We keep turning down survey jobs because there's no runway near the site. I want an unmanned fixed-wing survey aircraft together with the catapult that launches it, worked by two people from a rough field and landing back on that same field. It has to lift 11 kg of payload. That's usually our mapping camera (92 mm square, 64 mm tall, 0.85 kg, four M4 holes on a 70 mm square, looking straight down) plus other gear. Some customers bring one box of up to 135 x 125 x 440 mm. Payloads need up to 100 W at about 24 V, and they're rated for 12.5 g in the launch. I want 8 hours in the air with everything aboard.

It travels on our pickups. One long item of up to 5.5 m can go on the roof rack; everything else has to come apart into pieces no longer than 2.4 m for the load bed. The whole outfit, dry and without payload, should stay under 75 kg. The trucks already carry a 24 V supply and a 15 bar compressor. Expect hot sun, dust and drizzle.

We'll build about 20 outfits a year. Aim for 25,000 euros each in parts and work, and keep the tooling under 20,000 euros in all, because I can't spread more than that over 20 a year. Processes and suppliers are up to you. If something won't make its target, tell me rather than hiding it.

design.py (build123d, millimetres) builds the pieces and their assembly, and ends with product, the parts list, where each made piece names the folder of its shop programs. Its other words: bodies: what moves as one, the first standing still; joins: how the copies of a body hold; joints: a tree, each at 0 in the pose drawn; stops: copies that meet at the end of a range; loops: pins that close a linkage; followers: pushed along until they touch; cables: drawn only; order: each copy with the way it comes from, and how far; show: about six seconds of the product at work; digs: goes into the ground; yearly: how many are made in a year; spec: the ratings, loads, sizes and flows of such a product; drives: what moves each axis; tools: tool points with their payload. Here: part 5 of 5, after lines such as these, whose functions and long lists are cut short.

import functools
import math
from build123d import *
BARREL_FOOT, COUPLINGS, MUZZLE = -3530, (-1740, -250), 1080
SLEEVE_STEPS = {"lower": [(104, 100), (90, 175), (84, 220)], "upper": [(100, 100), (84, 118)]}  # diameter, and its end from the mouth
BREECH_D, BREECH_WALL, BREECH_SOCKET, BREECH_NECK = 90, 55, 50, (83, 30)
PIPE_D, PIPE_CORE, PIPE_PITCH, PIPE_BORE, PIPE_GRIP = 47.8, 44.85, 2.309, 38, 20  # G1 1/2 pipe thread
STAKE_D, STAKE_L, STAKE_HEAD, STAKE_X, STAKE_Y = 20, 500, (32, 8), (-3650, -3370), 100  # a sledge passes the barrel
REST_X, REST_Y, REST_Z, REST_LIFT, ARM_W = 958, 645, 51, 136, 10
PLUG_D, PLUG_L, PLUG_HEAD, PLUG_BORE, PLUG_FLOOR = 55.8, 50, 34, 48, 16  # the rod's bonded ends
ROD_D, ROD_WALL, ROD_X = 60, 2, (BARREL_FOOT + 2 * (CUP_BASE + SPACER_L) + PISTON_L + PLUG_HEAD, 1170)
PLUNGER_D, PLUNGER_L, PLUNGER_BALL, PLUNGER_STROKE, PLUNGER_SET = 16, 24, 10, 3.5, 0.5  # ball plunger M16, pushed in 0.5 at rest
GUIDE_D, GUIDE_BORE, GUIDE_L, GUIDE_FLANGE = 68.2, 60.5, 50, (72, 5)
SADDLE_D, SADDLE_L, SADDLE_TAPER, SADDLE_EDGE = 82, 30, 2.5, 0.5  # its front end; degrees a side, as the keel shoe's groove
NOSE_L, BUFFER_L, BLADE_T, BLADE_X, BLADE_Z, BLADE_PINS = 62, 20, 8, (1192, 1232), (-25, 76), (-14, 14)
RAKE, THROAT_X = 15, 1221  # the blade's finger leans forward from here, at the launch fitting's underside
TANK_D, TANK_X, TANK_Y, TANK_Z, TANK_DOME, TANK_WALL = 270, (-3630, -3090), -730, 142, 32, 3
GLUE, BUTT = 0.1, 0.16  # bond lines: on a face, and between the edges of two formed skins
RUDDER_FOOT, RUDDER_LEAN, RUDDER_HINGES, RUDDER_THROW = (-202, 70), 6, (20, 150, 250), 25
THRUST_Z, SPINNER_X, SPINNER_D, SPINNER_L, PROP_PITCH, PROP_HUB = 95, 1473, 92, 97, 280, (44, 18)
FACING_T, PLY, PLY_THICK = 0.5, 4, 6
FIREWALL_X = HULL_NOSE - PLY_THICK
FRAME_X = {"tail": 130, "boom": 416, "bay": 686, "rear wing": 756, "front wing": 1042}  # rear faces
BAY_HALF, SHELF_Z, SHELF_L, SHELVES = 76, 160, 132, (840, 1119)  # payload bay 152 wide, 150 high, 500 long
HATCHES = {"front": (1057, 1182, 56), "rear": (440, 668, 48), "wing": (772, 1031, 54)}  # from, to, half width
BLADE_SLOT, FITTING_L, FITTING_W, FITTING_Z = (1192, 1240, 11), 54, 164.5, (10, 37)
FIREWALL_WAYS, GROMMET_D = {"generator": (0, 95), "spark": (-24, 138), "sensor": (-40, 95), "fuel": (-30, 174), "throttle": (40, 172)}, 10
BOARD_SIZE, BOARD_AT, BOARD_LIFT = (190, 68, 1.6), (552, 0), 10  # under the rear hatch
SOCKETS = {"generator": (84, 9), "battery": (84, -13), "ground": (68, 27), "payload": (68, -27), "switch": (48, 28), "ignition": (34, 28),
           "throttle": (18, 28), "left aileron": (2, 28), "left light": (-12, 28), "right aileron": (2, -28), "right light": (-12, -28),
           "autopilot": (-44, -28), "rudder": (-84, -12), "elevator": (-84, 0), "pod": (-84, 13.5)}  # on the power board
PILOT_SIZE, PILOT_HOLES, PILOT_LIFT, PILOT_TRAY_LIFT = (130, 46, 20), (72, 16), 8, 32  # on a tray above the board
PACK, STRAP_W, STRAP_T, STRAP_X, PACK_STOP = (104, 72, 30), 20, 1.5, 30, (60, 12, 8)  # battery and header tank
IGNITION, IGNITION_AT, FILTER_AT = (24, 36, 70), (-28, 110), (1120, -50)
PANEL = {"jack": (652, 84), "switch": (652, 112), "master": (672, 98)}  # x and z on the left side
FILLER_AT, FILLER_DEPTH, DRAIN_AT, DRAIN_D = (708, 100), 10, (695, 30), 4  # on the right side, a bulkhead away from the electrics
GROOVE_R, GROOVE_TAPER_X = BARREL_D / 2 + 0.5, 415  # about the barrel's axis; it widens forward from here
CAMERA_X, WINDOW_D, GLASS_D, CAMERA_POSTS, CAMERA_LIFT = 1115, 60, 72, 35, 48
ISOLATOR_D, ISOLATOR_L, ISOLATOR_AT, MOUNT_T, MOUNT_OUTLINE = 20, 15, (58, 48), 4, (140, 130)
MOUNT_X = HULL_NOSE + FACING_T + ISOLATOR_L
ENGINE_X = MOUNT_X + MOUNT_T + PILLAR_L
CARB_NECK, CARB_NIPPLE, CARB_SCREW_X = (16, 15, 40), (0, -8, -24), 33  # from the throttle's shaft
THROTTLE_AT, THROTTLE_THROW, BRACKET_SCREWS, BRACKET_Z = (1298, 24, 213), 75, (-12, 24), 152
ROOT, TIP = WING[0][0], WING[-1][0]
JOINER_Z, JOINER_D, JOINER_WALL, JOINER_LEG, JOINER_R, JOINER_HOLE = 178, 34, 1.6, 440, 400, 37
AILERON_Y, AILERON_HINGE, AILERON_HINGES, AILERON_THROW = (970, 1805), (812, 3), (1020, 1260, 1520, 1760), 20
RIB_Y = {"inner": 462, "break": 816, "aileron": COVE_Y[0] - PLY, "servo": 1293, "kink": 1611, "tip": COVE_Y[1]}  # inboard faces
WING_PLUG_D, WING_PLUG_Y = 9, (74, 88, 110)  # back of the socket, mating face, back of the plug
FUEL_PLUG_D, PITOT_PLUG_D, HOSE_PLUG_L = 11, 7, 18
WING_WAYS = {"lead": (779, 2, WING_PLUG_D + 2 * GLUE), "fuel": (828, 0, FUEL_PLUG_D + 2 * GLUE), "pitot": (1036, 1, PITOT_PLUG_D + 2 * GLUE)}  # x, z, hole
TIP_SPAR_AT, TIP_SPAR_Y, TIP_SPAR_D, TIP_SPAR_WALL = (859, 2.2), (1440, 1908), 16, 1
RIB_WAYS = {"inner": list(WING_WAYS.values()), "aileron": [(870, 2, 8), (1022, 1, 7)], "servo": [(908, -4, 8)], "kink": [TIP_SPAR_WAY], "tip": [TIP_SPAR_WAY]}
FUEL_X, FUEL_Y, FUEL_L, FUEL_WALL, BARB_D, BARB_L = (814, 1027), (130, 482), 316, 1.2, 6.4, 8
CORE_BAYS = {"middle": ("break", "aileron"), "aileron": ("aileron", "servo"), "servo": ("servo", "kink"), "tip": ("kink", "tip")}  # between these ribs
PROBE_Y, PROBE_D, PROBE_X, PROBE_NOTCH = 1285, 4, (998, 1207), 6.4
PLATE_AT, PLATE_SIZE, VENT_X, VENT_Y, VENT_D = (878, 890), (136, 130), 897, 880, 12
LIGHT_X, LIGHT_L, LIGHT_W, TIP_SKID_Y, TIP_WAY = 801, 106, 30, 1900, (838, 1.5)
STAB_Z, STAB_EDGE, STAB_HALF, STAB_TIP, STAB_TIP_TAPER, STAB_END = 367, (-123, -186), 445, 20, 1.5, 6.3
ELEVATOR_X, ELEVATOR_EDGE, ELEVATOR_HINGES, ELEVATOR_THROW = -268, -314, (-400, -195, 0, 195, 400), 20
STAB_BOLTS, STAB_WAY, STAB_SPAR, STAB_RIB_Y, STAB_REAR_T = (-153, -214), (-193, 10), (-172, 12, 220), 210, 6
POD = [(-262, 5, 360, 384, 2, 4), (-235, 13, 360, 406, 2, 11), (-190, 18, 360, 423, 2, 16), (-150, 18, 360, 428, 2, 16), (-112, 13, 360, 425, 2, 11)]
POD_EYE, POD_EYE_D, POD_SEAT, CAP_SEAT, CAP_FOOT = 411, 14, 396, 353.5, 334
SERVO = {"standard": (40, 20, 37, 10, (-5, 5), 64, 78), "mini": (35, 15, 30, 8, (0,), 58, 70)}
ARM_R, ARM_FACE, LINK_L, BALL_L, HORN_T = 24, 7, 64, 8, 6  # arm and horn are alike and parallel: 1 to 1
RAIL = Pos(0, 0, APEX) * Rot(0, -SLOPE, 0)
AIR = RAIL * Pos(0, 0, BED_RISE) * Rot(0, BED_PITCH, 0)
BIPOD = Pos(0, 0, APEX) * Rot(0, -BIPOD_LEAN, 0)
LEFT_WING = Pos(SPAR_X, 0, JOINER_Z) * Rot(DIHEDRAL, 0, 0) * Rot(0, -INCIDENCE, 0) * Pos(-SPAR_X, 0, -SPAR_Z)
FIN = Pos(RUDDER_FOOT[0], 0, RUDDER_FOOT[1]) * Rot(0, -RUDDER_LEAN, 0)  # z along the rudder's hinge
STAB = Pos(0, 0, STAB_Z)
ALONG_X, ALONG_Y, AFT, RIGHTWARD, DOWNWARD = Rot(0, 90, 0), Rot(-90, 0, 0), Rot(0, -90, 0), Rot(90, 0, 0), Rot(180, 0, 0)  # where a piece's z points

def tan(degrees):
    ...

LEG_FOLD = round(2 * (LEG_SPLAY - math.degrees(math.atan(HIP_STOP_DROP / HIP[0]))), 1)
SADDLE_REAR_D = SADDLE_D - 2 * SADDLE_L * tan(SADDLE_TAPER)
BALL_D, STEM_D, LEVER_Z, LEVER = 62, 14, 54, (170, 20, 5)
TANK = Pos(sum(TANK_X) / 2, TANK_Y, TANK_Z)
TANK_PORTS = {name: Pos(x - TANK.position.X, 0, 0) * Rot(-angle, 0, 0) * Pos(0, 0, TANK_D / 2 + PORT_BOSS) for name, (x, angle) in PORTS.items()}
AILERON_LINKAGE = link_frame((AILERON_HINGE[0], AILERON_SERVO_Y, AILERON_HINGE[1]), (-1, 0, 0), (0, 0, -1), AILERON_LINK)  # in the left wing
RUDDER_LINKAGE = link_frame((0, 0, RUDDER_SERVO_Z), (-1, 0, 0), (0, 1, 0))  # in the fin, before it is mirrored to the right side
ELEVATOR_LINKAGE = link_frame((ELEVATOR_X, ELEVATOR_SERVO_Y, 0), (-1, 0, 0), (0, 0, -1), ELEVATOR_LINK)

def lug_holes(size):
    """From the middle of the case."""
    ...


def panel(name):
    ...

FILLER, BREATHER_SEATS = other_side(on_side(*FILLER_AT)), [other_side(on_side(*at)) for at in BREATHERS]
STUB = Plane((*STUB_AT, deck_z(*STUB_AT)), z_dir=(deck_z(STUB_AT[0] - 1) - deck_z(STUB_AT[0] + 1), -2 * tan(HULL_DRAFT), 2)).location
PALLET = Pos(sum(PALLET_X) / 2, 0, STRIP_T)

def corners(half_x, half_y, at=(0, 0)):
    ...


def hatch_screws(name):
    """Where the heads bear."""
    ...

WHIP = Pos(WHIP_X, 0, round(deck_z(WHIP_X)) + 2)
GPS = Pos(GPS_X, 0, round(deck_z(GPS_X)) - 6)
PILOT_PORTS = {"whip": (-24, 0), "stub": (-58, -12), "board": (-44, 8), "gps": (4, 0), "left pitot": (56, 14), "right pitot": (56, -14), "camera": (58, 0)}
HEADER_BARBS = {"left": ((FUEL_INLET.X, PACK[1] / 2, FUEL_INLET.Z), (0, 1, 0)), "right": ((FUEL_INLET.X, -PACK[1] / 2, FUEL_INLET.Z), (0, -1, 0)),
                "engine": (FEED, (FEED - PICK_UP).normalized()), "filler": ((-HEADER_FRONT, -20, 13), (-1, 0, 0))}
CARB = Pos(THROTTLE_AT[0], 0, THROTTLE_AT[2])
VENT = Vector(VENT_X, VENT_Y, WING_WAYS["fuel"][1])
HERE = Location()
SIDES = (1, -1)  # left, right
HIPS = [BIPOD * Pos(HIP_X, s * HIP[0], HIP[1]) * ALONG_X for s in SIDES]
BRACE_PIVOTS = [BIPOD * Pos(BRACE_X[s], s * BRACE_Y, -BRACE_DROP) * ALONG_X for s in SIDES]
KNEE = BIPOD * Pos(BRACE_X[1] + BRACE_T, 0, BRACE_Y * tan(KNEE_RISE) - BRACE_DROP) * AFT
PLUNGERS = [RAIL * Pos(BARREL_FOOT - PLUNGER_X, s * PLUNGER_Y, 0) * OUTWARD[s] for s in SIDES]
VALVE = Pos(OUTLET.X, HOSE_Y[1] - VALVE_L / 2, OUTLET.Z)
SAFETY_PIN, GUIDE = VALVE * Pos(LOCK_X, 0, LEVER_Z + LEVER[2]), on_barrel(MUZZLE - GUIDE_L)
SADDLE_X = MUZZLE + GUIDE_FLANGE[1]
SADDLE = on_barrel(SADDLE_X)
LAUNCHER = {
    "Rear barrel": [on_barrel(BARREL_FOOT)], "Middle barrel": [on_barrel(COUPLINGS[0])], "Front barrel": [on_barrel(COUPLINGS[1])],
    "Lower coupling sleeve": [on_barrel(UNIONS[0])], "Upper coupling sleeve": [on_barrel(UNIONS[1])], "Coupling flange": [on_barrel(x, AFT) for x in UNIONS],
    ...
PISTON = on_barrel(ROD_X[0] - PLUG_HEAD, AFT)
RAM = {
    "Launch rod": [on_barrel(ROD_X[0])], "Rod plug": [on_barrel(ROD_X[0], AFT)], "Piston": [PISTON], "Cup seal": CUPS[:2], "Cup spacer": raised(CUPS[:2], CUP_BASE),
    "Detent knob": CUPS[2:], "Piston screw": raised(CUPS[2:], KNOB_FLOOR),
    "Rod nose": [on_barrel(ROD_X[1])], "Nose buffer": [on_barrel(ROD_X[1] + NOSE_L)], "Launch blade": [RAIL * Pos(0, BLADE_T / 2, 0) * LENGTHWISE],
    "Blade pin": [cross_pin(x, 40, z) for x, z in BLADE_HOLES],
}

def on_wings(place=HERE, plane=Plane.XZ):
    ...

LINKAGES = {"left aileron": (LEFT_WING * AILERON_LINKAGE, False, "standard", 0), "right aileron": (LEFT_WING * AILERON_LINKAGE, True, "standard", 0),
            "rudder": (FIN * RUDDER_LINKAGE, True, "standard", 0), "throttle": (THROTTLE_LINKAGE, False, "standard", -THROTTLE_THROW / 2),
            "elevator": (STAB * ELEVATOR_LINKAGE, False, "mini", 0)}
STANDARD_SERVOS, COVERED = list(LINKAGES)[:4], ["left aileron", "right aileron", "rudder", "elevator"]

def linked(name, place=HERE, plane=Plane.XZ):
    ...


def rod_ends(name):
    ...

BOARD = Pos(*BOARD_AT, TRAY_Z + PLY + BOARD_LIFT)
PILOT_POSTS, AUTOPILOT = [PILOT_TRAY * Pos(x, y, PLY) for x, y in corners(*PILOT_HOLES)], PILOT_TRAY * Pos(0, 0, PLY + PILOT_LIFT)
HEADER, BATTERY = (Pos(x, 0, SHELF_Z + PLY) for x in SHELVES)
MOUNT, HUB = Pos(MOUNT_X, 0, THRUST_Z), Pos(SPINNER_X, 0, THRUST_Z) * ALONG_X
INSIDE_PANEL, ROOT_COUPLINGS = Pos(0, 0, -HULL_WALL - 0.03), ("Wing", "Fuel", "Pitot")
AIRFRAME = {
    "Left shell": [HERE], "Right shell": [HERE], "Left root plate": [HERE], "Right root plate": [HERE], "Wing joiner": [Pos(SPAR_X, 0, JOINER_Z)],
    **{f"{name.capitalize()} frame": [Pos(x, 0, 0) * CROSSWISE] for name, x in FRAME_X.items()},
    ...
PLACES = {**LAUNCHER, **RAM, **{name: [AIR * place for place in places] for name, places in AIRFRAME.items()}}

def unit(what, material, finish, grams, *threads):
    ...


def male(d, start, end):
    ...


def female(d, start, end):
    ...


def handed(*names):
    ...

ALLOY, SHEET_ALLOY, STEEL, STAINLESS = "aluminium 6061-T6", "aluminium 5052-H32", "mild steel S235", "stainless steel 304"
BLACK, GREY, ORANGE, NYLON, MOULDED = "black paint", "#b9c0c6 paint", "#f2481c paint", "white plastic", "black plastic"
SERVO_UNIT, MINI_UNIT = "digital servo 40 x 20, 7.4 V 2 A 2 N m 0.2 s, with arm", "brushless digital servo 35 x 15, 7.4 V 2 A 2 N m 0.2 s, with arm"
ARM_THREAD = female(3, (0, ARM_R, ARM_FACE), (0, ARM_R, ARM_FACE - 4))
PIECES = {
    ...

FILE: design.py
    "Vent valve": unit("float tank vent valve for petrol, with roll-over shut-off and 5 kPa relief", "PA6", MOULDED, 5), "Breather": unit("screw-in vent M6", "PA6", MOULDED, 0.3, male(6, (0, 0, 0), (0, 0, -7))),
    **{f"Fuel {half}": unit(f"blind-mating dry-break fuel {half} 11 mm, valved, FKM seals", ALLOY, "aluminium", 4) for half in ("socket", "plug")},
    **{f"Pitot {half}": unit(f"blind-mating air {half} 7 mm for 4 mm hose", ALLOY, "aluminium", 2) for half in ("socket", "plug")},

    "Battery": unit("lithium pack 6S 22.2 V 3.3 Ah with protection, balancer, charger and thermistor", "PVC", "#1f3d7a plastic", 520),
    "Strap": unit("hook and loop strap 20 mm", "fabric", "black fabric", 5),
    "Autopilot": unit("autopilot 12 V 5 W with gyros, air data sensors, GPS receiver, 900 MHz radio and 2.4 GHz 100 mW video transmitter", ALLOY, "aluminium", 230),
    "Autopilot isolator": unit("rubber isolator 8 x 8 with two M3 studs", STEEL, "black rubber", 2, male(3, (0, 0, 0), (0, 0, -8)), male(3, (0, 0, PILOT_LIFT), (0, 0, PILOT_LIFT + 8))),
    "Board spacer": unit("hexagon spacer M3 x 10", "brass C360", "brass", 2, female(3, (0, 0, 0), (0, 0, BOARD_LIFT))),
    "Tray spacer": unit("male and female hexagon spacer M3 x 32", ALLOY, "aluminium", 2, male(3, (0, 0, 0), (0, 0, -6)),
                        female(3, (0, 0, PILOT_TRAY_LIFT), (0, 0, PILOT_TRAY_LIFT - 9))),
    "Ground jack": unit("high-current panel socket 5.5 x 2.5, M8, 24 V 10 A", "brass C360", "nickel", 4, male(8, (0, 0, 0), (0, 0, -8))),
    **{name: unit(f"toggle switch M6, 28 V {amps} A", "brass C360", "chrome", 6, male(6, (0, 0, 0), (0, 0, 9))) for name, amps in (("Ignition switch", 3), ("Master switch", 10))},
    "Wing socket": unit("blind-mating socket 9 mm, 5 poles, 6 A", "brass C360", "nickel", 4), "Wing plug": unit("blind-mating plug 9 mm, 5 poles, 6 A", "brass C360", "nickel", 6),
    "Whip antenna": unit("900 MHz quarter-wave whip antenna, M10 stud", "TPU", MOULDED, 15, male(10, (0, 0, 0), (0, 0, -16))),
    "Stub antenna": unit("2.4 GHz stub antenna, M6 stud", "TPU", MOULDED, 6, male(6, (0, 0, 0), (0, 0, -9))),
    "GPS antenna": unit("GPS patch antenna 38 mm", "ABS", MOULDED, 30),
    "Pod camera": unit("bullet camera 14 mm, 12 V 1 W", ALLOY, BLACK, 18),
    "Survey camera": unit("mapping camera 18-30 V 12 W", ALLOY, BLACK, 850, *[female(4, (x, y, 0), (x, y, 10)) for x, y in corners(CAMERA_POSTS, CAMERA_POSTS)]),
    "Window glass": unit("optical window 72 x 3", "glass", "clear", 31),
    **{f"{side} {part}": unit(f"LED wing tip light 12 V 3 W, {colour}", "PC", finish or f"{colour} plastic", grams)
       for side, colour in (("Left", "red"), ("Right", "green")) for part, finish, grams in (("tip light", MOULDED, 45), ("light lens", None, 1), ("strobe lens", "clear", 1))},
    "Stabiliser insert": unit("flanged bonding insert M5, 9 x 21", STAINLESS, "stainless steel", 8, female(5, (0, 0, 0), (0, 0, CAP_FOOT - CAP_SEAT))),

    "Servo": unit(SERVO_UNIT, "PA6", MOULDED, 66), "Servo arm": unit(SERVO_UNIT, ALLOY, "aluminium", 4, ARM_THREAD),
    "Elevator servo": unit(MINI_UNIT, ALLOY, "black anodised aluminium", 42), "Elevator servo arm": unit(MINI_UNIT, ALLOY, "aluminium", 4, ARM_THREAD),
    "Rod end": unit("ball link M3", "PA6", MOULDED, 1, female(3, (18, 0, 0), (8, 0, 0))), "Link ball": unit("ball link M3", "brass C360", "brass", 1),
    "Hinge fork": unit("pinned hinge point 4.8 mm", "PA6", NYLON, 0.6), "Hinge tongue": unit("pinned hinge point 4.8 mm", "PA6", NYLON, 0.6),
}


# ================================================================ Bodies and joins

def every(*names):
    return [f"{name}-{k + 1}" for name in names for k in range(len(PLACES[name]))]


def some(name, *numbers):
    return [f"{name}-{k}" for k in numbers]


def join(kind, first, *others):
    """The first copy to each of the others; a bare name stands for all its copies."""
    spread = lambda name: [name] if name[-1].isdigit() else every(name)
    return [[a, b, kind] for a in spread(first) for other in others for b in spread(other)]


def join_pairs(kind, first, *others):
    """Copy by copy."""
    return [[a, b, kind] for other in others for a, b in zip(every(first), every(other))]


HINGE_SETS = {"left aileron": range(1, 5), "right aileron": range(5, 9), "rudder": range(9, 12), "elevator": range(12, 17)}
SURFACES = {"left aileron": ["Left aileron-1", "Aileron horn-1"], "right aileron": ["Right aileron-1", "Aileron horn-2"], "rudder": ["Rudder-1"],
            "throttle": ["Throttle lever-1"], "elevator": ["Elevator-1", "Elevator horn-1"]}
HORN_INSERTS = {name: [copy] for name, copy in zip(COVERED, every("Horn insert"))}
SERVOS = dict(zip(LINKAGES, zip(every("Servo", "Elevator servo"), every("Servo arm", "Elevator servo arm"))))
NUMBER = {name: k + 1 for k, name in enumerate(LINKAGES)}

MOVING = {"valve lever": ["Valve lever-1"], "safety pin": ["Safety pin-1"], "ram": every(*RAM), "guide ring": every("Guide ring", "Guide seal"), "saddle": ["Tail saddle-1"],
          "propeller": every("Crankshaft", "Generator rotor", "Rotor screw", "Spinner plate", "Propeller", "Propeller washer", "Propeller nut", "Spinner", "Spinner screw")}
RESTS = {"left": 1, "right": 2}
for side, k in RESTS.items():
    MOVING[f"{side} rest"] = [f"{name}-{k}" for name in ("Rest post", "Post cap", "Rest hub", "Rest collar", "Thumb screw")] + some("Rest pad", k, k + 2)
    MOVING[f"{side} rest pin"] = [f"Rest pin-{k}"]
    MOVING[f"{side} leg"] = [f"{name}-{k}" for name in ("Leg", "Foot", *[f"{at} {piece}" for at in ("Foot", "Brace") for piece in ("bolt", "washer", "nut")])]
    MOVING[f"{side} leg"] += some("Leg sleeve", 3 * k - 2, 3 * k - 1, 3 * k) + some("Leg cap", k, k + 2) + [("Friction washer-5", "Brace spacer-1")[k - 1]]
    MOVING[f"{side} brace"], MOVING[f"{side} detent"] = [f"Brace-{k}"], [f"Plunger ball-{k}"]
MOVING["right brace"] += every("Brace link", "Knee bolt", "Knee washer", "Knee nut") + ["Friction washer-6"]
for name, k in NUMBER.items():
    MOVING[name] = SURFACES[name] + HORN_INSERTS.get(name, []) + some("Hinge tongue", *HINGE_SETS.get(name, ())) + [f"Link ball-{2 * k}", f"Link screw-{2 * k}"]
    MOVING[f"{name} arm"] = [SERVOS[name][1], f"Link ball-{2 * k - 1}", f"Link screw-{2 * k - 1}"]
    MOVING[f"{name} rod"] = some("Rod end", 2 * k - 1, 2 * k) + some("Rod nut", 2 * k - 1, 2 * k) + [f"Push rod-{k}"]
BODIES = {**{name: [c for c in every(*pieces) if not any(c in body for body in MOVING.values())] for name, pieces in (("launcher", LAUNCHER), ("aircraft", AIRFRAME))},
          **MOVING}

FRAMES, RIMS = [f"{name.capitalize()} frame" for name in FRAME_X], [f"{name.capitalize()} hatch rim" for name in HATCHES]
STAB_STRAPS = ("Inner stabiliser strap", "Outer stabiliser strap")
JOINS = [
    *join("weld", "Rear barrel", "Breech", "Spade", "Coupling flange-1"), *join("weld", "Spade", "Sole"), *join("rests", "Ground stake", "Sole"),
    *join("weld", "Middle barrel", "Lower coupling sleeve", "Coupling flange-2"), *join("weld", "Front barrel", "Upper coupling sleeve", "Hip plate", "Bed rail", "Rest yoke"),
    *join("weld", "Hip plate", "Hip stop"),
    *join("weld", "Leg-1", *some("Leg sleeve", 1, 2, 3)), *join("weld", "Leg-2", *some("Leg sleeve", 4, 5, 6)),
    *join("weld", "Bed", "Bed rail"), *join_pairs("weld", "Rest socket", "Rest arm"), *join_pairs("glue", "Rest hub", "Rest post"),
    *join("glue", "Rest hub-1", *some("Rest pad", 1, 3)), *join("glue", "Rest hub-2", *some("Rest pad", 2, 4)), *join("crimp", "Air hose", "Hose tail"),
    *join("press", "Coupling seal-1", "Lower coupling sleeve"), *join("press", "Coupling seal-2", "Upper coupling sleeve"), *join_pairs("press", "Rest post", "Post cap"),
    *join("press", "Leg-1", *some("Leg cap", 1, 3)), *join("press", "Leg-2", *some("Leg cap", 2, 4)),
    *join("press", "Firewall", *some("Grommet", 1, 2, 3, 4, 5)), *join("press", "Engine mount", *some("Grommet", 6, 7)),
    *join("glue", "Launch rod", "Rod plug", "Rod nose"), *join("press", "Rod nose", "Blade pin"), *join("glue", "Rod nose", "Nose buffer"),
    *join("press", "Guide ring", "Guide seal"), *join("press", "Launch fitting", "Fitting pin"),
    *join("glue", "Pallet rail-1", *some("Fitting pin", 1, 2)), *join("glue", "Pallet rail-2", *some("Fitting pin", 3, 4)),
    *join("glue", "Shelf-1", *some("Pack stop", 1, 2)), *join("glue", "Shelf-2", *some("Pack stop", 3, 4)),

    *[j for side in ("Left", "Right") for j in join("glue", f"{side} shell", *FRAMES, "Firewall", f"{side} root plate", *RIMS, "Fin post", "Rudder servo box", "Fin cap",
                                                    "Tail skid", "Keel shoe", "Keel strap", "Deck strap", "Fin strap")],
    *join("glue", "Tail frame", "Keel strap", "Deck strap"), *join("glue", "Right shell", "Square cover frame", "Long cover frame"),
    *join("glue", "Header tank", "Header lid"),
    *join("glue", "Left shell", "Right shell", "Pallet rail-1", "Longeron-1"), *join("glue", "Right shell", "Pallet rail-2", "Longeron-2"),
    *join("glue", "Longeron", "Shelf"), *join("glue", "Wing joiner", *handed("root plate")), *join("glue", "Firewall facing", "Firewall", "Cowl cleat"),
    *join("glue", "Tray cleat-1", "Boom frame"), *join("glue", "Tray cleat-2", "Bay frame"), *join("glue", "Avionics tray", "Tray cleat", "Boom frame", "Bay frame"),
    *[[f"{rim}-1", insert, "press"] for rim, insert in zip([rim for rim, name in zip(RIMS, HATCHES) for _ in hatch_screws(name)], every("Hatch insert"))],
    *join("glue", "Fin cap", "Stabiliser insert"), *join("glue", "GPS antenna", "Rear hatch"), *join("glue", "Pod camera", "Fin pod"),
    *join("glue", "Ignition module", "Firewall"), *join("glue", "Fuel filter", "Shelf-2"),
    *[j for k, held in ((1, "Header tank"), (2, "Battery")) for strap in some("Strap", 2 * k - 1, 2 * k) for j in join("tie", strap, held, f"Shelf-{k}")],
    *join("weld", "Exhaust pipe", "Exhaust flange"),
    *join("glue", "Stabiliser spar", "Stabiliser core", "Stabiliser rib"), *join("glue", "Upper stabiliser skin", "Lower stabiliser skin"),
    *[j for skin in ("Upper", "Lower") for j in join("glue", f"{skin} stabiliser skin", "Stabiliser core", "Stabiliser rib", "Stabiliser rear spar", "Elevator servo box", "Stabiliser tip",
                                                     *STAB_STRAPS)],
    *join("glue", "Stabiliser rear spar", *some("Hinge fork", *HINGE_SETS["elevator"])), *join("glue", "Fin post", *some("Hinge fork", *HINGE_SETS["rudder"])),
    *[[SURFACES[name][-1], *insert, "press"] for name, insert in HORN_INSERTS.items()],
    *[j for name, numbers in HINGE_SETS.items() for j in join("glue", SURFACES[name][0], *SURFACES[name][1:], *some("Hinge tongue", *numbers))],
]
for k, side in ((1, "Left"), (2, "Right")):
    ribs = [f"{side} root rib", *some("Inner rib", k, k + 2), f"Aileron rib-{k}", f"Servo rib-{k}", f"Kink rib-{k}"]
    cores = [f"{side} {bay} core" for bay in CORE_BAYS]
    JOINS += join("glue", f"Wing spar-{k}", *ribs, f"{side} wing tank", *cores[:3]) + join_pairs("glue", f"{side} wing tank", f"{side} tank lid")
    JOINS += join("glue", f"Tip spar-{k}", *cores[2:], f"Kink rib-{k}", f"Tip rib-{k}", f"{side} wing tip")
    JOINS += join("glue", f"{side} root rib", f"Root pin-{k}", f"Root stud-{k}", *[f"{name} plug-{k}" for name in ROOT_COUPLINGS])
    JOINS += join("glue", f"{side} root plate", *[f"{name} socket-{k}" for name in ROOT_COUPLINGS])
    JOINS += join("glue", f"Rear spar-{k}", *ribs[3:], f"Tip rib-{k}", *some("Hinge fork", *HINGE_SETS[f"{side.lower()} aileron"]))
    for skin in (f"{side} upper skin", f"{side} lower skin"):
        JOINS += join("glue", skin, *ribs, f"Tip rib-{k}", f"Rear spar-{k}", f"{side} servo box", f"{side} wing tip", f"{side} wing tank", *cores,
                      *some("Tail core", k, k + 2), *some("Nose strap", k, k + 2))
    JOINS += join("glue", f"{side} lower skin", f"{side} upper skin", f"{side} wing plate") + join("glue", f"{side} wing plate", f"Vent valve-{k}")
    JOINS += join("glue", f"{side} tip light", f"{side} light lens", f"{side} strobe lens")  # by the light's maker
    JOINS += join("glue", f"{side} wing tip", f"{side} tip light", f"{side} tip skid") + join("glue", f"Probe mount-{k}", f"Pitot probe-{k}", f"Servo rib-{k}")
# Thread-locking compound on what shakes or turns and has no lock nut
JOINS += [*[[f"Link screw-{2 * k - 1}", SERVOS[name][1], "glue"] for name, k in NUMBER.items()],
          *[[f"Link screw-{2 * k}", HORN_INSERTS.get(name, SURFACES[name])[0], "glue"] for name, k in NUMBER.items()],
          *join("glue", "Engine", "Pillar screw", "Carburettor screw"), *join("glue", "Generator stator", "Generator screw"), *join("glue", "Generator rotor", "Rotor screw"),
          *join("glue", "Engine mount", "Bracket screw"), *join("glue", "Crankshaft", "Spinner screw"), *join("glue", "Launch fitting", "Fitting screw"),
          *join_pairs("glue", "Stabiliser insert", "Stabiliser screw"), *join("glue", "Breech", "Plunger body"), *join("glue", "Rod plug", "Piston screw"),
          *join("glue", "Payload rail-1", *some("Strip screw", 1, 2, 3, 4)), *join("glue", "Payload rail-2", *some("Strip screw", 5, 6, 7, 8))]


# ================================================================ Joints

def way(place, x, y, z):
    """A direction of that frame."""
    return [round(v, 6) for v in (place * Pos(x, y, z)).position - place.position]


def point(place, x=0, y=0, z=0):
    return [round(v, 4) for v in (place * Pos(x, y, z)).position]


def pivot(place):
    return {"at": point(place), "axis": way(place, 0, 0, 1)}


def hinge(name, on, place, moves=None, **more):
    return {"name": name, "type": "hinge", "on": on, "moves": moves or name, **pivot(place), **more}


STROKE, GUIDED = 4650, MUZZLE - GUIDE_L - ROD_X[0] + PLUG_HEAD  # until the ram has left the muzzle, and until it meets the guide ring
SADDLED = round(SADDLE_X - GROOVE_TAPER_X - (SADDLE_REAR_D / 2 - GROOVE_R) / tan(SADDLE_TAPER))  # until the keel shoe's taper seats on the saddle
SADDLE_FREE = BLADE_X[0] - SADDLE_X - SADDLE_L
HOOK = AIR * Pos(THROAT_X, 0, FITTING_Z[0]) * Rot(0, RAKE, 0)  # z up the blade's face
THROWS = {"left aileron": [-AILERON_THROW, AILERON_THROW], "right aileron": [-AILERON_THROW, AILERON_THROW], "rudder": [-RUDDER_THROW, RUDDER_THROW],
          "throttle": [0, THROTTLE_THROW], "elevator": [-ELEVATOR_THROW, ELEVATOR_THROW]}
JOINTS = [
    {"name": "safety pin", "type": "slide", "on": "launcher", "moves": "safety pin", **pivot(SAFETY_PIN), "range": [0, 30], "loose": True},
    hinge("valve", "launcher", VALVE * Pos(0, 0, LEVER_Z), "valve lever", range=[0, 90], holds_by=["Valve body-1", "Valve lever-1"], after={"safety pin": 30}),
    # The hold-back's two plungers keep the ram home against the aircraft's 88 N of static thrust
    {"name": "launch", "type": "slide", "on": "launcher", "moves": "ram", **pivot(PISTON * DOWNWARD), "range": [0, STROKE], "comes_out": True,
     "holds_by": ["Plunger ball-1", "Detent knob-1"]},
    {"name": "guide ring", "type": "slide", "on": "launcher", "moves": "guide ring", **pivot(GUIDE), "range": [0, STROKE - GUIDED + 10], "comes_out": True},
    # The saddle stays back at the guide ring while the rod runs through it, until it seats in the keel shoe; the blade keeps it on the rod
    {"name": "saddle", "type": "slide", "on": "ram", "moves": "saddle", **pivot(SADDLE), "range": [-SADDLED, SADDLE_FREE]},
    {"name": "release", "type": "slide", "on": "ram", "moves": "aircraft", **pivot(HOOK), "range": [0, 400], "lifts_off": True, "comes_out": True, "holds_by": "load"},
    hinge("propeller", "aircraft", AIR * HUB),
]
for side, k in RESTS.items():
    JOINTS += [{"name": f"{side} rest pin", "type": "slide", "on": "launcher", "moves": f"{side} rest pin", **pivot(PLACES["Rest pin"][k - 1]), "range": [0, 30], "loose": True},
               {"name": f"{side} rest", "type": "slide", "on": "launcher", "moves": f"{side} rest", **pivot(PLACES["Rest socket"][k - 1]), "range": [0, REST_LIFT],
                "after": {f"{side} rest pin": 30}, "holds_by": [f"Rest pin-{k}", f"Rest post-{k}"]},
               {"name": f"{side} detent", "type": "slide", "on": "launcher", "moves": f"{side} detent", **pivot(PLUNGERS[k - 1]), "range": [-PLUNGER_SET, PLUNGER_STROKE - PLUNGER_SET]},
               # The legs fold together for transport; the lock nut keeps a drag on the nylon washers
               hinge(f"{side} hip", "launcher", HIPS[k - 1] * (DOWNWARD, HERE)[k - 1], f"{side} leg", range=[0, LEG_FOLD],
                     holds_by=[f"Friction washer-{k}", f"Leg sleeve-{3 * k - 2}"])]
JOINTS += [hinge("brace", "left leg", BRACE_PIVOTS[0], "left brace"), hinge("knee", "left brace", KNEE, "right brace")]
STOPS = [*[{"joint": "valve", "at": angle, "between": ["Valve lever-1", "Valve body-1"]} for angle in (0, 90)],
         {"joint": "launch", "at": 0, "between": ["Cup spacer-2", "Breech-1"]}, {"joint": "guide ring", "at": 0, "between": ["Guide ring-1", "Front barrel-1"]},
         *[{"joint": "saddle", "at": at, "between": ["Tail saddle-1", copy]} for at, copy in ((-SADDLED, "Keel shoe-1"), (SADDLE_FREE, "Launch blade-1"))],
         *[{"joint": f"{side} rest", "at": at, "between": [f"{name}-{k}", f"Rest socket-{k}"]} for side, k in RESTS.items() for at, name in ((0, "Rest hub"), (REST_LIFT, "Rest collar"))],
         *[{"joint": f"{side} hip", "at": at, "between": [f"Leg-{k}", "Hip stop-1"]} for side, k in RESTS.items() for at in (0, LEG_FOLD)]]
LOOPS = [{"between": ["right brace", "right leg"], **pivot(BRACE_PIVOTS[1])}]
for name in LINKAGES:
    JOINTS += [hinge(name, "aircraft", AIR * linked(name, Pos(LINK_L, 0, 0)), range=THROWS[name]), hinge(f"{name} arm", "aircraft", AIR * linked(name)),
               hinge(f"{name} rod", f"{name} arm", AIR * rod_ends(name)[0])]
    LOOPS.append({"between": [f"{name} rod", name], **pivot(AIR * rod_ends(name)[1])})

# 12 bar on the 69 mm bore gives 4480 N; the 28 l tank expands by 17.2 l, for a mean of 2700 N after the losses: 24 m/s for 38 kg and the 4 kg ram.
# A lighter aircraft is shot with less: 10 bar at 32 kg, 9 at 28, 7.5 at 22.
# At 33 m/s and full throw an aileron asks 0.75 N m, the rudder 0.7 and the elevator 0.3. The throttle's servo is set to 0.6 A.
SERVO_TORQUE = {**dict.fromkeys(LINKAGES, (1, 2)), "elevator": (0.8, 2), "throttle": (0.3, 0.5)}
DRIVES = [{"joint": "launch", "by": ["Rear barrel-1", "Piston-1"], "rated": 2700, "peak": 4480, "speed": 24000, "brake": False},
          {"joint": "propeller", "by": ["Engine-1", "Crankshaft-1"], "rated": 2.7, "peak": 3.2, "speed": 45000, "brake": False},
          *[{"joint": name, "by": list(SERVOS[name]), "rated": rated, "peak": peak, "speed": 300, "brake": False} for name, (rated, peak) in SERVO_TORQUE.items()]]


# ================================================================ Order of assembly

def put(what, place, x, y, z):
    """Comes to its place from (x, y, z) of that frame; what is a copy, a bare name for all its copies, or a list of copies."""
    names = what if isinstance(what, list) else [what] if what[-1].isdigit() or what[0] == "@" else every(what)
    travel = Vector(x, y, z).length
    return {"put": names, "from": [v / travel for v in way(place, x, y, z)], "travel": travel}


def put_round(copy, *moves):
    """Goes into the open fuselage by these straight moves, from its place outward."""
    return {"put": [copy], "path": [way(AIR, *move) for move in moves]}


def along(what, travel):
    """One step for each copy, along its own axis."""
    return [put(copy, PLACES[copy.rsplit("-", 1)[0]][int(copy.rsplit("-", 1)[1]) - 1], 0, 0, travel) for copy in (what if isinstance(what, list) else every(what))]


def first(*names):
    return {"put": [name if name[-1].isdigit() else f"{name}-1" for name in names]}


def group(name, steps, place, x, y, z):
    return [{"group": name, "steps": steps}, put(f"@{name}", place, x, y, z)]


def bolt_steps(name):
    return along(f"{name} bolt", 80) + along(f"{name} washer", 30) + along(f"{name} nut", 30)


def link_steps(name):
    k, place = NUMBER[name], AIR * rod_ends(name)[0]
    steps = [first(f"Rod end-{2 * k - 1}", f"Link ball-{2 * k - 1}"), put(f"Push rod-{k}", place, 20, 0, 0),
             *[put(nut, place, 45, 0, 0) for nut in some("Rod nut", 2 * k - 1, 2 * k)], put([f"Rod end-{2 * k}", f"Link ball-{2 * k}"], place, 20, 0, 0)]
    return group(f"{name} link", steps, place, 0, 0, 15) + along(some("Link screw", 2 * k - 1, 2 * k), 14)


def servo_screws(name):
    start = 4 * NUMBER[name] - 3
    return along(some("Servo screw", *range(start, start + len(lug_holes(LINKAGES[name][2])))), 12)


def servo_steps(name):
    """The servo is screwed to its cover on the bench, and goes in with it."""
    k, base = COVERED.index(name), AIR * linked(name)
    outward = -1 if LINKAGES[name][1] else 1
    steps = [first(every("Servo cover", "Elevator servo cover")[k]), put(list(SERVOS[name]), base, 0, -40 * outward, 0), *servo_screws(name)]
    return group(f"{name} servo", steps, base, 0, 60 * outward, 0) + along(some("Cover screw", *range(4 * k + 1, 4 * k + 5)), 15)


def surface_steps(name, place):
    surface, *horn = SURFACES[name]
    steps = [put([f"Hinge fork-{n}", f"Hinge tongue-{n}"], place, -40, 0, 0) for n in HINGE_SETS[name]] + [put(surface, place, -140, 0, 0)]
    return steps + [put(horn, place, 0, 0, -30)] * len(horn) + along(HORN_INSERTS[name], 12) + servo_steps(name) + link_steps(name)


def wing_steps(k):
    side, s, base = ("Left", "Right")[k - 1], SIDES[k - 1], AIR * on_wings()[k - 1]
    threaded = lambda copy, y: put(copy, base, 0, s * (TIP - y), 0)
    tank = lambda n: group(f"{side.lower()} tank {n}", [first(f"{side} wing tank-{n}"), put(f"{side} tank lid-{n}", base, 0, s * 20, 0)], base, 0, s * (TIP - FUEL_Y[n - 1]), 0)
    bay = lambda name: threaded(f"{side} {name} core", RIB_Y[CORE_BAYS[name][0]])
    steps = [first(f"{side} root rib"), put([f"Root pin-{k}", f"Root stud-{k}", *[f"{name} plug-{k}" for name in ROOT_COUPLINGS]], base, 0, s * 50, 0),
             put(f"Wing spar-{k}", base, 0, s * 30, 0), *tank(1), threaded(f"Inner rib-{k}", RIB_Y["inner"]), *tank(2), threaded(f"Inner rib-{k + 2}", RIB_Y["break"]),
             bay("middle"), threaded(f"Aileron rib-{k}", RIB_Y["aileron"]), bay("aileron"), threaded(f"Servo rib-{k}", RIB_Y["servo"]), bay("servo"),
             threaded(f"Kink rib-{k}", RIB_Y["kink"]), threaded(f"Tip spar-{k}", TIP_SPAR_Y[0]), bay("tip"), put(f"Rear spar-{k}", base, -120, 0, 0),
             threaded(f"Tip rib-{k}", RIB_Y["tip"]), put(f"{side} wing tip", base, 0, s * 60, 0), put(f"Probe mount-{k}", base, 80, 0, 0), put(f"{side} lower skin", base, 0, 0, -60),
             put(some("Tail core", k, k + 2) + some("Nose strap", k, k + 2), base, 0, 0, 60), put(f"{side} servo box", base, 0, 0, 70), put(f"{side} wing plate", base, 0, 0, -30),
             put(f"Vent valve-{k}", base, 0, 0, 80), put(f"{side} upper skin", base, 0, 0, 60), put(f"Pitot probe-{k}", base, 70, 0, 0), put(f"{side} tip skid", base, 0, 0, -30),
             put(every(f"{side} tip light", f"{side} light lens", f"{side} strobe lens"), base, 0, s * 30, 0), *surface_steps(f"{side.lower()} aileron", base)]
    return group(f"{side.lower()} wing", steps, base, 0, s * JOINER_LEG, 0) + along([f"Root washer-{k}"], 20) + along([f"Root nut-{k}"], 20)


SIDEWAYS, UNDER_RIGHT_WING = (AIR, 0, -220, 0), AIR * on_wings()[1]
AVIONICS_STEPS = [put("Power board", AIR, 0, 0, 150), *along("Board screw", 150), *along("Tray spacer", 150),  # through the rear hatch
                  *group("autopilot", [first("Autopilot tray"), *along("Autopilot isolator", 20), put("Autopilot", AIR, 0, 0, 20), *along("Autopilot nut", 15)], AIR, 0, 0, 120),
                  *along("Tray screw", 120)]
ENGINE_STEPS = [first("Engine mount"), *along(some("Grommet", 6, 7), 15), put("Generator stator", AIR, 40, 0, 0), *along("Generator screw", 20), *along("Engine pillar", 30),
                put("Throttle bracket", AIR, 0, 0, 60), *along("Bracket screw", 80), put(list(SERVOS["throttle"]), AIR, 0, 90, 0), *servo_screws("throttle"),
                *group("engine", [first("Engine", "Crankshaft"), put("Generator rotor", AIR, -30, 0, 0), *along("Rotor screw", 30),
                                  put(["Carburettor-1", "Throttle lever-1"], AIR, -30, 0, 0), *along("Carburettor screw", 30)], AIR, 120, 0, 0),
                *along("Pillar screw", 90), *link_steps("throttle")]
PALLET_STEPS = [first("Payload pallet"), put("Payload rail", AIR, 0, 0, 50), put("Wear strip", AIR, 0, 0, -20), *along("Strip screw", 20), put("Window gasket", AIR, 0, 0, 50),
                put("Window glass", AIR, 0, 0, 50), *group("camera", [first("Camera mount"), put("Survey camera", AIR, 0, 0, 60), *along("Camera screw", 60)], AIR, 0, 0, 60),
                *along("Mount screw", 12)]
TAIL = AIR * STAB
STABILISER_STEPS = [first("Lower stabiliser skin"),
                    *group("stabiliser spar", [first("Stabiliser spar"), put("Stabiliser core", TAIL, 0, 280, 0), put("Stabiliser rib-1", TAIL, 0, 30, 0),
                                               put("Stabiliser rib-2", TAIL, 0, -30, 0)], TAIL, 0, 0, 30),
                    put("Stabiliser rear spar", TAIL, 0, 0, 30), put("Elevator servo box", TAIL, 0, 0, 30), put("Stabiliser tip", TAIL, 0, 0, 30),
                    put(every(*STAB_STRAPS), TAIL, 0, 0, 30), put("Upper stabiliser skin", TAIL, 0, 0, 30), *surface_steps("elevator", TAIL)]
AIRCRAFT_STEPS = [
    first("Left shell"), *group("seam straps", [first("Tail frame"), put("Keel strap", AIR, 0, 0, -20), put("Deck strap", AIR, 0, 0, 20)], *SIDEWAYS),
    *[put(name, *SIDEWAYS) for name in ("Pallet rail-1", "Longeron-1", *FRAMES[1:], "Firewall", "Left root plate", "Shelf", "Pack stop", "Tray cleat")],
    put("Firewall facing", AIR, 20, 0, 0), *along(some("Grommet", 1, 2, 3, 4, 5), 15), put("Cowl cleat", AIR, 30, 0, 0),
    *group("thrust beam", [first("Launch fitting"), *along("Fitting pin", 20)], *SIDEWAYS), *along("Fitting screw", 30),
    put("Ignition module", *SIDEWAYS), *along("Engine isolator", 30),
    *[put_round(f"Isolator {name}-{k}", (-34, 0, 0), (0, -220, 0)) for name in ("washer", "nut") for k in range(1, 5)],
    *along("Ground jack", 30), *along("Jack nut", 20), *along("Ignition switch", -30), *along("Master switch", -30), *along("Switch nut", 30),
    *group("avionics tray", [first("Avionics tray"), *along("Board spacer", 20), *along("Spacer screw", 15)], *SIDEWAYS),
    *group("header", [first("Header tank"), put("Header lid", AIR, -20, 0, 0)], *SIDEWAYS), put("Battery", *SIDEWAYS), *[{"put": [strap], "in_place": "tied"} for strap in every("Strap")],
    put("Fuel filter", *SIDEWAYS), put("Wing joiner", AIR * LEFT_WING, 0, -600, 0), put("Pallet rail-2", *SIDEWAYS), put("Longeron-2", AIR, 0, -JOINER_LEG, 0),
    *[put(name, *SIDEWAYS) for name in RIMS], put("Right root plate", UNDER_RIGHT_WING, 0, -JOINER_LEG, 0),
    *[put(name, *SIDEWAYS) for name in ("Fin post", "Fin strap", "Rudder servo box")], *group("fin cap", [first("Fin cap"), *along("Stabiliser insert", 30)], *SIDEWAYS),
    *group("right side", [first("Right shell"), *along("Stub antenna", 20), *along("Stub nut", 15), *along("Fuel filler", -30), *along("Filler nut", 20), *along("Breather", 15),
                          *along("Breather nut", 15), put(every("Square cover frame", "Long cover frame"), AIR, 0, 30, 10)], UNDER_RIGHT_WING, 0, -JOINER_LEG - 20, 0),
    put(every("Square cover", "Long cover"), AIR, 0, -20, 0), *along("Side screw", 15),
    *[step for name in ROOT_COUPLINGS for step in along(f"{name} socket", 30)], *along("Hatch insert", 20), *AVIONICS_STEPS,
    *group("rear hatch", [first("Rear hatch"), *along("Whip antenna", 30), *along("Whip nut", 20), *along("GPS antenna", -20)], AIR, 0, 0, 40),
    *group("power plant", ENGINE_STEPS, AIR, 60, 0, 0), *along(some("Isolator washer", 5, 6, 7, 8), 20), *along(some("Isolator nut", 5, 6, 7, 8), 20),
    put("Cowling", AIR, 300, 0, 0), *along("Cowl screw", 15),
    *group("exhaust", [first("Exhaust pipe"), *along("Exhaust flange", -20)], AIR, 0, -80, 60), *along("Exhaust screw", 15),
    *[step for name in ("Spinner plate", "Propeller", "Propeller washer", "Propeller nut", "Spinner", "Spinner screw") for step in along(name, 80)],
    *surface_steps("rudder", AIR * FIN), put(every("Tail skid", "Keel shoe"), AIR, 0, 0, -50), *group("stabiliser", STABILISER_STEPS, AIR, 0, 0, 60), put("Fin pod", AIR, 0, 0, 60),
    *along("Stabiliser sleeve", 90), *along("Stabiliser screw", 90), *along("Pod camera", 30),
    *wing_steps(1), *wing_steps(2), put(every("Fairing", "Wing hatch"), AIR, 0, 0, 60), *along("Hatch screw", 20), *group("payload", PALLET_STEPS, AIR, 0, 0, -150), *along("Pallet screw", 15)]
RAM_STEPS = [first("Launch rod"), *along("Rod plug", 70), *group("guide", [first("Guide ring"), *along(every("Guide seal")[::-1], -50)], RAIL, 160, 0, 0),
             *along("Tail saddle", 100), *along("Rod nose", 70), put("Launch blade", RAIL, 60, 0, 0), *along("Blade pin", 70), *along("Nose buffer", 20),
             *[step for copy in ("Piston-1", "Cup seal-1", "Cup spacer-1", "Cup seal-2", "Cup spacer-2", "Detent knob-1", "Piston screw-1") for step in along([copy], 100)]]


def barrel_steps(barrel, sleeve, k):
    return [first(barrel), put(sleeve, RAIL, -SLEEVE_STEPS["lower"][-1][1], 0, 0), put(f"Coupling seal-{k}", RAIL, -20, 0, 0)]


def union_steps(k):
    return [put(f"{name}-{k}", RAIL, 100, 0, 0) for name in ("Coupling nut", "Coupling flange")]


def leg_steps(k):
    steps = [first(f"Leg-{k}"), *along(some("Leg sleeve", 3 * k - 2, 3 * k - 1, 3 * k), 50), *along(some("Leg cap", k, k + 2), 20)]
    return group(f"leg {k}", steps, BIPOD, 70, 0, 0)


def rest_steps(k):
    s = SIDES[k - 1]
    steps = [first(f"Rest arm-{k}"), put(f"Rest socket-{k}", RAIL, 0, 30 * s, 0), *along([f"Rest post-{k}"], 240), *along([f"Rest collar-{k}"], -80),
             *along([f"Thumb screw-{k}", f"Post cap-{k}"], 30), *along([f"Rest hub-{k}"], 50), *along(some("Rest pad", k, k + 2), 70)]
    return group(f"rest {k}", steps, RAIL, 0, 100 * s, 0)


ORDER = [
    first("Sole"), put("Spade", HERE, 0, 0, 30), put("Rear barrel", RAIL, 0, 0, 60), put("Breech", RAIL, -160, 0, 0), *union_steps(1),
    *group("middle section", barrel_steps("Middle barrel", "Lower coupling sleeve", 1) + union_steps(2), RAIL, 60, 0, 0),
    *group("front section", [*barrel_steps("Front barrel", "Upper coupling sleeve", 2), put("Hip plate", BIPOD, 0, 0, -60), *along("Hip stop", 30), put("Bed rail", RAIL, 0, 0, 40),
                             put("Bed", RAIL, 0, 0, 30), put("Rest yoke", RAIL, 0, 0, -60)], RAIL, 60, 0, 0),
    *along("Hip bolt", 80), *along(some("Friction washer", 1, 2), 70), *leg_steps(1), *leg_steps(2), *along(some("Friction washer", 3, 4), 30), *along("Hip washer", 30),
    *along("Hip nut", 30), put("Foot", HERE, -120, 0, 0), *bolt_steps("Foot"),
    *group("brace", [first("Knee bolt"), *[put(copy, KNEE, 0, 0, 40) for copy in ("Brace-1", "Friction washer-6", "Brace-2", "Brace link", "Knee washer", "Knee nut")],
                     *along("Brace bolt", 80), *along(["Friction washer-5", "Brace spacer-1"], 80)], BIPOD, -80, 0, 0), *along("Brace washer", 30), *along("Brace nut", 30),
    *rest_steps(1), *rest_steps(2), *along("Arm screw", 40), *along("Rest pin", 30),
    {"put": ["Elbow-1"], "path": [way(RAIL, -10 * PIPE_PITCH, 0, 0), way(RAIL, -20, 0, 120)], "lead": PIPE_PITCH, "at": point(RAIL)}, *along("Ground stake", STAKE_L + 20),
    *group("hose", [first("Air hose"), *along("Hose tail", -70)], HERE, 0, -40, 0), put(["Valve body-1", "Valve lever-1"], HERE, 0, -40, 0), put("Air tank", HERE, 0, -60, 0),
    *[step for name in ("Safety pin", "Pressure gauge", "Relief valve", "Filling valve") for step in along(name, 30)],
    *group("ram", RAM_STEPS, RAIL, STROKE + 200, 0, 0), *[put([f"Plunger body-{k}", f"Plunger ball-{k}"], seat, 0, 0, 40) for k, seat in enumerate(PLUNGERS, 1)],
    *group("aircraft", AIRCRAFT_STEPS, HOOK, 0, 0, 400)]


# ================================================================ Cables and hoses

def run(d, finish, *route, body="aircraft", place=AIR):
    """Straight from corner to corner, each corner rounded to 3.5 diameters."""
    route = [Vector(p) for p in route]
    headings = [(b - a).normalized() for a, b in zip(route, route[1:])]
    through = [(route[0], headings[0])]
    for corner, before, after in zip(route[1:], headings, headings[1:]):
        back = max(3.5 * d * tan(before.get_angle(after) / 2), 2)
        through += [(corner - before * back, before), (corner + after * back, after)]
    through.append((route[-1], headings[-1]))
    return {"d": d, "finish": finish, "through": [[body, point(place, *at), way(place, *heading)] for at, heading in through]}


def from_board(name, z):
    at = (BOARD * Pos(*SOCKETS[name], BOARD_SIZE[2])).position
    return at, (at.X, at.Y, z)


def from_autopilot(name, z):
    at = (AUTOPILOT * Pos(*PILOT_PORTS[name], PILOT_SIZE[2] + 6)).position
    return at, (at.X, at.Y, z)


def in_wing(s, *points):
    return [(p.X, s * p.Y, p.Z) for p in ((LEFT_WING * Pos(at)).position for at in points)]


def past_rib(name, number, beside=0):
    x, z, _ = RIB_WAYS[name][number]
    return (x + beside, RIB_Y[name] - 14, z), (x + beside, RIB_Y[name] + PLY + 14, z)


def over_joiner(y):
    """From the avionics bay, through the rear wing frame's window, over the rear shelf and the joiner."""
    return (672, y, 128), (738, y, 181), (888, y, 181), (914, y, 202.5), (956, y, 202.5), (986, y, 184)


def through_firewall(name, start, end):
    return [(x, *FIREWALL_WAYS[name]) for x in (start, end)]


def header_barb(name, more=0):
    at, heading = HEADER_BARBS[name]
    return HEADER.position + Vector(at) + Vector(heading) * (BARB_L + more)


def inside_panel(name, *depths):
    return [(panel(name) * Pos(0, 0, -depth)).position for depth in depths]


def up_the_tail(name, y):
    return *from_board(name, 90), (380, y, 90), (-40, y, 90)


def wing_runs(side, s):
    (lead_x, lead_z, _), (fuel_x, fuel_z, _), (pitot_x, pitot_z, _) = WING_WAYS.values()
    round_risers = lambda start, top: [start, top, Vector(top) + (12, s * 14, 0)]
    to_socket = lambda name, beside, z, y: [*round_risers(*from_board(f"{side} {name}", z)), (672, s * y, z), (736, s * (y - 6), 171.3),
                                            *in_wing(s, (lead_x + beside, y - 6, lead_z), (lead_x + beside, WING_PLUG_Y[0], lead_z))]
    from_plug = lambda beside: in_wing(s, (lead_x + beside, WING_PLUG_Y[2], lead_z), (lead_x + beside, VENT_Y + 25 - beside, lead_z),
                                       (RIB_WAYS["aileron"][0][0] + beside, VENT_Y + 50 - beside, lead_z), past_rib("aileron", 0, beside)[1], past_rib("servo", 0, beside)[0])
    servo_x, servo_z, _ = RIB_WAYS["servo"][0]
    servo = (AILERON_LINKAGE * Pos(-SERVO["standard"][3], 0, -28)).position
    fuel = lambda *ys: in_wing(s, *[(fuel_x, y, fuel_z) for y in ys])
    (spar_x, spar_z), (tip_x, tip_z), plug_end = TIP_SPAR_AT, TIP_WAY, WING_PLUG_Y[1] + HOSE_PLUG_L
    return [run(3, LEAD, *to_socket("aileron", -1.6, 120, 62)), run(2.5, LEAD, *to_socket("light", 1.6, 116, 57)),
            run(3, LEAD, *from_plug(-1.6), *in_wing(s, (servo_x - 1.6, servo.Y, servo_z), servo)),
            run(2.5, LEAD, *from_plug(1.6), *in_wing(s, (servo_x + 1.6, TIP_SPAR_Y[0] - 44, servo_z), (spar_x, TIP_SPAR_Y[0] - 20, spar_z), (spar_x, TIP_SPAR_Y[1] + 8, spar_z),
                                                     (tip_x, TIP - 12, tip_z), (tip_x, TIP + GLUE, tip_z))),
            run(4, "clear", *from_autopilot(f"{side} pitot", 145), (650, s * 57, 145), *over_joiner(s * 57)[1:], *in_wing(s, *[(pitot_x, y, pitot_z) for y in (57, WING_PLUG_Y[0])])),
            run(4, "clear", *in_wing(s, *[(pitot_x, y, pitot_z) for y in (plug_end, RIB_Y["break"] + 20)], *past_rib("aileron", 1),
                                     *[(PROBE_X[0] - 16, y, 0) for y in (PROBE_Y - 185, PROBE_Y)], (PROBE_X[0], PROBE_Y, 0))),
            run(8, FUEL_HOSE, header_barb(side), *fuel(WING_PLUG_Y[0] - BARB_L)), run(8, FUEL_HOSE, *fuel(plug_end + BARB_L, FUEL_Y[0] - BARB_L)),
            run(8, FUEL_HOSE, *fuel(FUEL_Y[0] + FUEL_L + BARB_L, FUEL_Y[1] - BARB_L)),
            run(8, FUEL_HOSE, *fuel(FUEL_Y[1] + FUEL_L + BARB_L, VENT_Y), *in_wing(s, VENT - (14, 0, 0)))]


LEAD, POWER, FUEL_HOSE = "black rubber", "#b52a22 rubber", "#d8c23a rubber"
FILTER = Vector(*FILTER_AT, SHELF_Z + PLY + 10)
NIPPLE, CAMERA_BACK = CARB.position + CARB_NIPPLE, CAMERA_X - 46
FILLING_BARB = (TANK * TANK_PORTS["Filling valve"] * Pos(-32, 0, 21)).position

# Supply rails, all on the power board:
#   bus 22-28 V, 6 A: the generator through a three-phase bridge, the ground jack through a 10 A diode,
#   and the lithium pack (which charges from the bus) through the master switch and the 10 A fuse F1
#   payload 22-28 V, 100 W, 7 A fuse F2: survey camera, by the payload lead; the autopilot triggers it by the camera lead
#   12 V, 3 A, step-down U1: autopilot, pod camera and both tip lights, each by its own lead
#   7.4 V, 5 A each, step-downs U2 (ailerons, throttle: 4.6 A at stall) and U3 (rudder, elevator, ignition: 4.8 A): five servos, each by a three-wire lead
#   with its signal from the autopilot
#   ignition 7.4 V, 0.8 A: through the outside switch and the transistor Q2, both in its plus lead, so that the crew or the autopilot stops the engine;
#   the module fires the plug by the spark lead and reads the Hall sensor by the sensor lead
# Each wing's leads, fuel and pitot lines part at the root couplings
# Each servo, the pod camera and the antennas have an in-line plug close by; their leads are drawn unbroken
CABLES = [
    run(5, POWER, *from_board("generator", 100), *over_joiner(51), (1214, 51, 184), *through_firewall("generator", 1214, MOUNT_X + MOUNT_T)),
    run(5, POWER, *from_board("battery", 94), *[p - (0, 0, 4) for p in inside_panel("master", 44, 13.6)]),
    run(5, POWER, *[p + (0, 0, 4) for p in inside_panel("master", 13.6, 48)], *over_joiner(41), (1030, 25, 184), (SHELVES[1] - PACK[0] / 2, 25, 184)),
    run(4, POWER, *inside_panel("jack", 13, 34), *from_board("ground", PANEL["jack"][1])[::-1]),
    run(3, LEAD, *inside_panel("switch", 13.6, 28), *from_board("switch", PANEL["switch"][1] - 2)[::-1]),
    run(3.5, LEAD, *from_board("ignition", 154), (700, -28, 154), (1170, -28, 154), (1195, -28, 125), (FIREWALL_X - IGNITION[0], -28, 125)),
    run(5, LEAD, *through_firewall("spark", FIREWALL_X, 1285), (1320, -42, 140), (1415, -42, 140), (1440, -34, 187), (1440, -8.5, 187)),
    run(3, LEAD, *through_firewall("sensor", FIREWALL_X, 1258), (1274, -45, THRUST_Z), (ENGINE_X, -45, THRUST_Z)),
    run(3, LEAD, *from_board("throttle", 135), (600, 46, 135), (681, 46, 135), *over_joiner(46)[1:], (1204, 46, 184), *through_firewall("throttle", 1228, 1262), (1280, 10, 173), (1320, -2, 173),
        (1320, -2, THROTTLE_AT[2] - LINK_L + SERVO["standard"][1] / 2)),
    run(4, POWER, *from_board("payload", 104), (CAMERA_BACK, 5, 100)), run(3, LEAD, *from_autopilot("camera", 146), (720, -20, 110), (CAMERA_BACK, -20, 110)),
    run(5, LEAD, *from_board("autopilot", 148), *from_autopilot("board", 148)[::-1]),
    run(2.5, LEAD, *from_autopilot("whip", 140), *[(WHIP * Pos(0, 0, z)).position for z in (-28, -16)]),
    run(2.5, LEAD, *from_autopilot("stub", 141), *[(STUB * Pos(0, 0, z)).position for z in (-28, -9)]),
    run(2.5, LEAD, *from_autopilot("gps", 144), *[(GPS * Pos(0, 0, z)).position for z in (-27, -11)]),
    run(3, LEAD, *up_the_tail("rudder", -4), *[(FIN * RUDDER_LINKAGE * Pos(x, 0, -28)).position for x in (-60, -SERVO["standard"][3])]),
    run(3, LEAD, *up_the_tail("elevator", 0), (-55, -2.2, 175), *[(STAB_WAY[0], -2.2, z) for z in (310, STAB_Z - 1)], (STAB_WAY[0], -34, STAB_Z - 1),
        *[(STAB * ELEVATOR_LINKAGE * Pos(2, 0, z)).position for z in (-66, -SERVO["mini"][2])]),
    run(3, LEAD, *up_the_tail("pod", 4), (-55, 2.2, 175), *[(STAB_WAY[0], 2.2, z) for z in (310, STAB_Z + 20)], (STAB_WAY[0] + 8, 0, POD_EYE), (POD[-1][0] - 20, 0, POD_EYE)),
    *wing_runs("left", 1), *wing_runs("right", -1),
    run(6, FUEL_HOSE, *[(FILLER * INSIDE_PANEL * Pos(x, 0, -FILLER_DEPTH)).position for x in (14, 77)], header_barb("filler", 60), header_barb("filler")),
    run(6, FUEL_HOSE, header_barb("engine"), header_barb("engine", 9), (920, -20, 203.5), (960, -20, 203.5), (1020, FILTER.Y, 178), FILTER - (48, 0, 0), FILTER - (24, 0, 0)),
    run(6, FUEL_HOSE, FILTER + (24, 0, 0), FILTER + (60, 0, 0), *through_firewall("fuel", 1222, 1256), (1276, -22, NIPPLE.Z - 24), NIPPLE - (0, 0, 24), NIPPLE),
    run(12, "black rubber", FILLING_BARB, FILLING_BARB - (40, 0, 0), (-3790, TANK_Y + 20, 345), (-3715, TANK_Y, 120), (-3800, TANK_Y - 20, 6), (-3920, TANK_Y - 60, 6),
        body="launcher", place=HERE),  # filling hose
]

product = {
    "name": "Catapult-launched survey aircraft on its pneumatic launcher",
    "yearly": 20,
    "pieces": PIECES,
    "bodies": BODIES,
    "joins": JOINS,
    "joints": JOINTS,
    "loops": LOOPS,
    "stops": STOPS,
    "followers": [{"joint": "guide ring", "between": ["Guide ring-1", "Piston-1"], "toward": -1},
                  {"joint": "saddle", "between": ["Tail saddle-1", "Guide ring-1"], "toward": -1},
                  *[{"joint": f"{side} detent", "between": [f"Plunger ball-{k}", "Detent knob-1"], "toward": -1} for side, k in RESTS.items()]],
    "drives": DRIVES,
    # with the camera aboard and further payload centred here, the balance point is at 31 to 33 % of the mean chord with any fuel; the neutral point is near 45 %
    "tools": [{"on": "Payload pallet-1", "at": point(AIR * PALLET, 0, 0, 60), "payload_kg": 11}],
    "digs": every("Ground stake"),
    "cables": CABLES,
    "order": ORDER,
    "show": [{"move": {"left aileron": 20, "right aileron": 20, "rudder": 25, "elevator": 20, "propeller": 720}, "seconds": 0.8},
             {"move": {"left aileron": -20, "right aileron": -20, "rudder": -25, "elevator": -20, "propeller": 1800}, "seconds": 1.2},
             {"move": {"left aileron": 0, "right aileron": 0, "rudder": 0, "elevator": 0, "throttle": THROTTLE_THROW, "propeller": 2880}, "seconds": 0.8},
             {"move": {"safety pin": 30, "propeller": 3240}, "seconds": 0.3},
             {"move": {"valve": 90, "propeller": 3600}, "seconds": 0.4},
             {"move": {"launch": STROKE, "propeller": 6120}, "seconds": 1.7},
             {"move": {"release": 400, "elevator": -10, "propeller": 7560}, "seconds": 1}],
    "spec": {
        "grams": 63000,  # an estimate: aircraft 20 kg dry and without payload, launcher and tank 43 kg
        "size": [None, 3940, None],
        "volts": 24,
        "watts": 150,
        "hot": {"Engine-1": 150, "Exhaust pipe-1": 350},
        "loads": [{"in": "Rear barrel-1", "bar": 13.5}, {"on": "Payload pallet-1", "newtons": 110},
                  {"on": "Launch blade-1", "newtons": 4000, "way": way(RAIL, -1, 0, 0), "at": point(HOOK, 0, 0, 10)}],
        "flows": [{"of": "air", "bar": 12, "in": point(TANK), "out": point(RAIL, BARREL_FOOT - BREECH_WALL + 10), "open": {"valve": 90}, "shut": {"valve": 0}, "bore": 32}],
    },
}
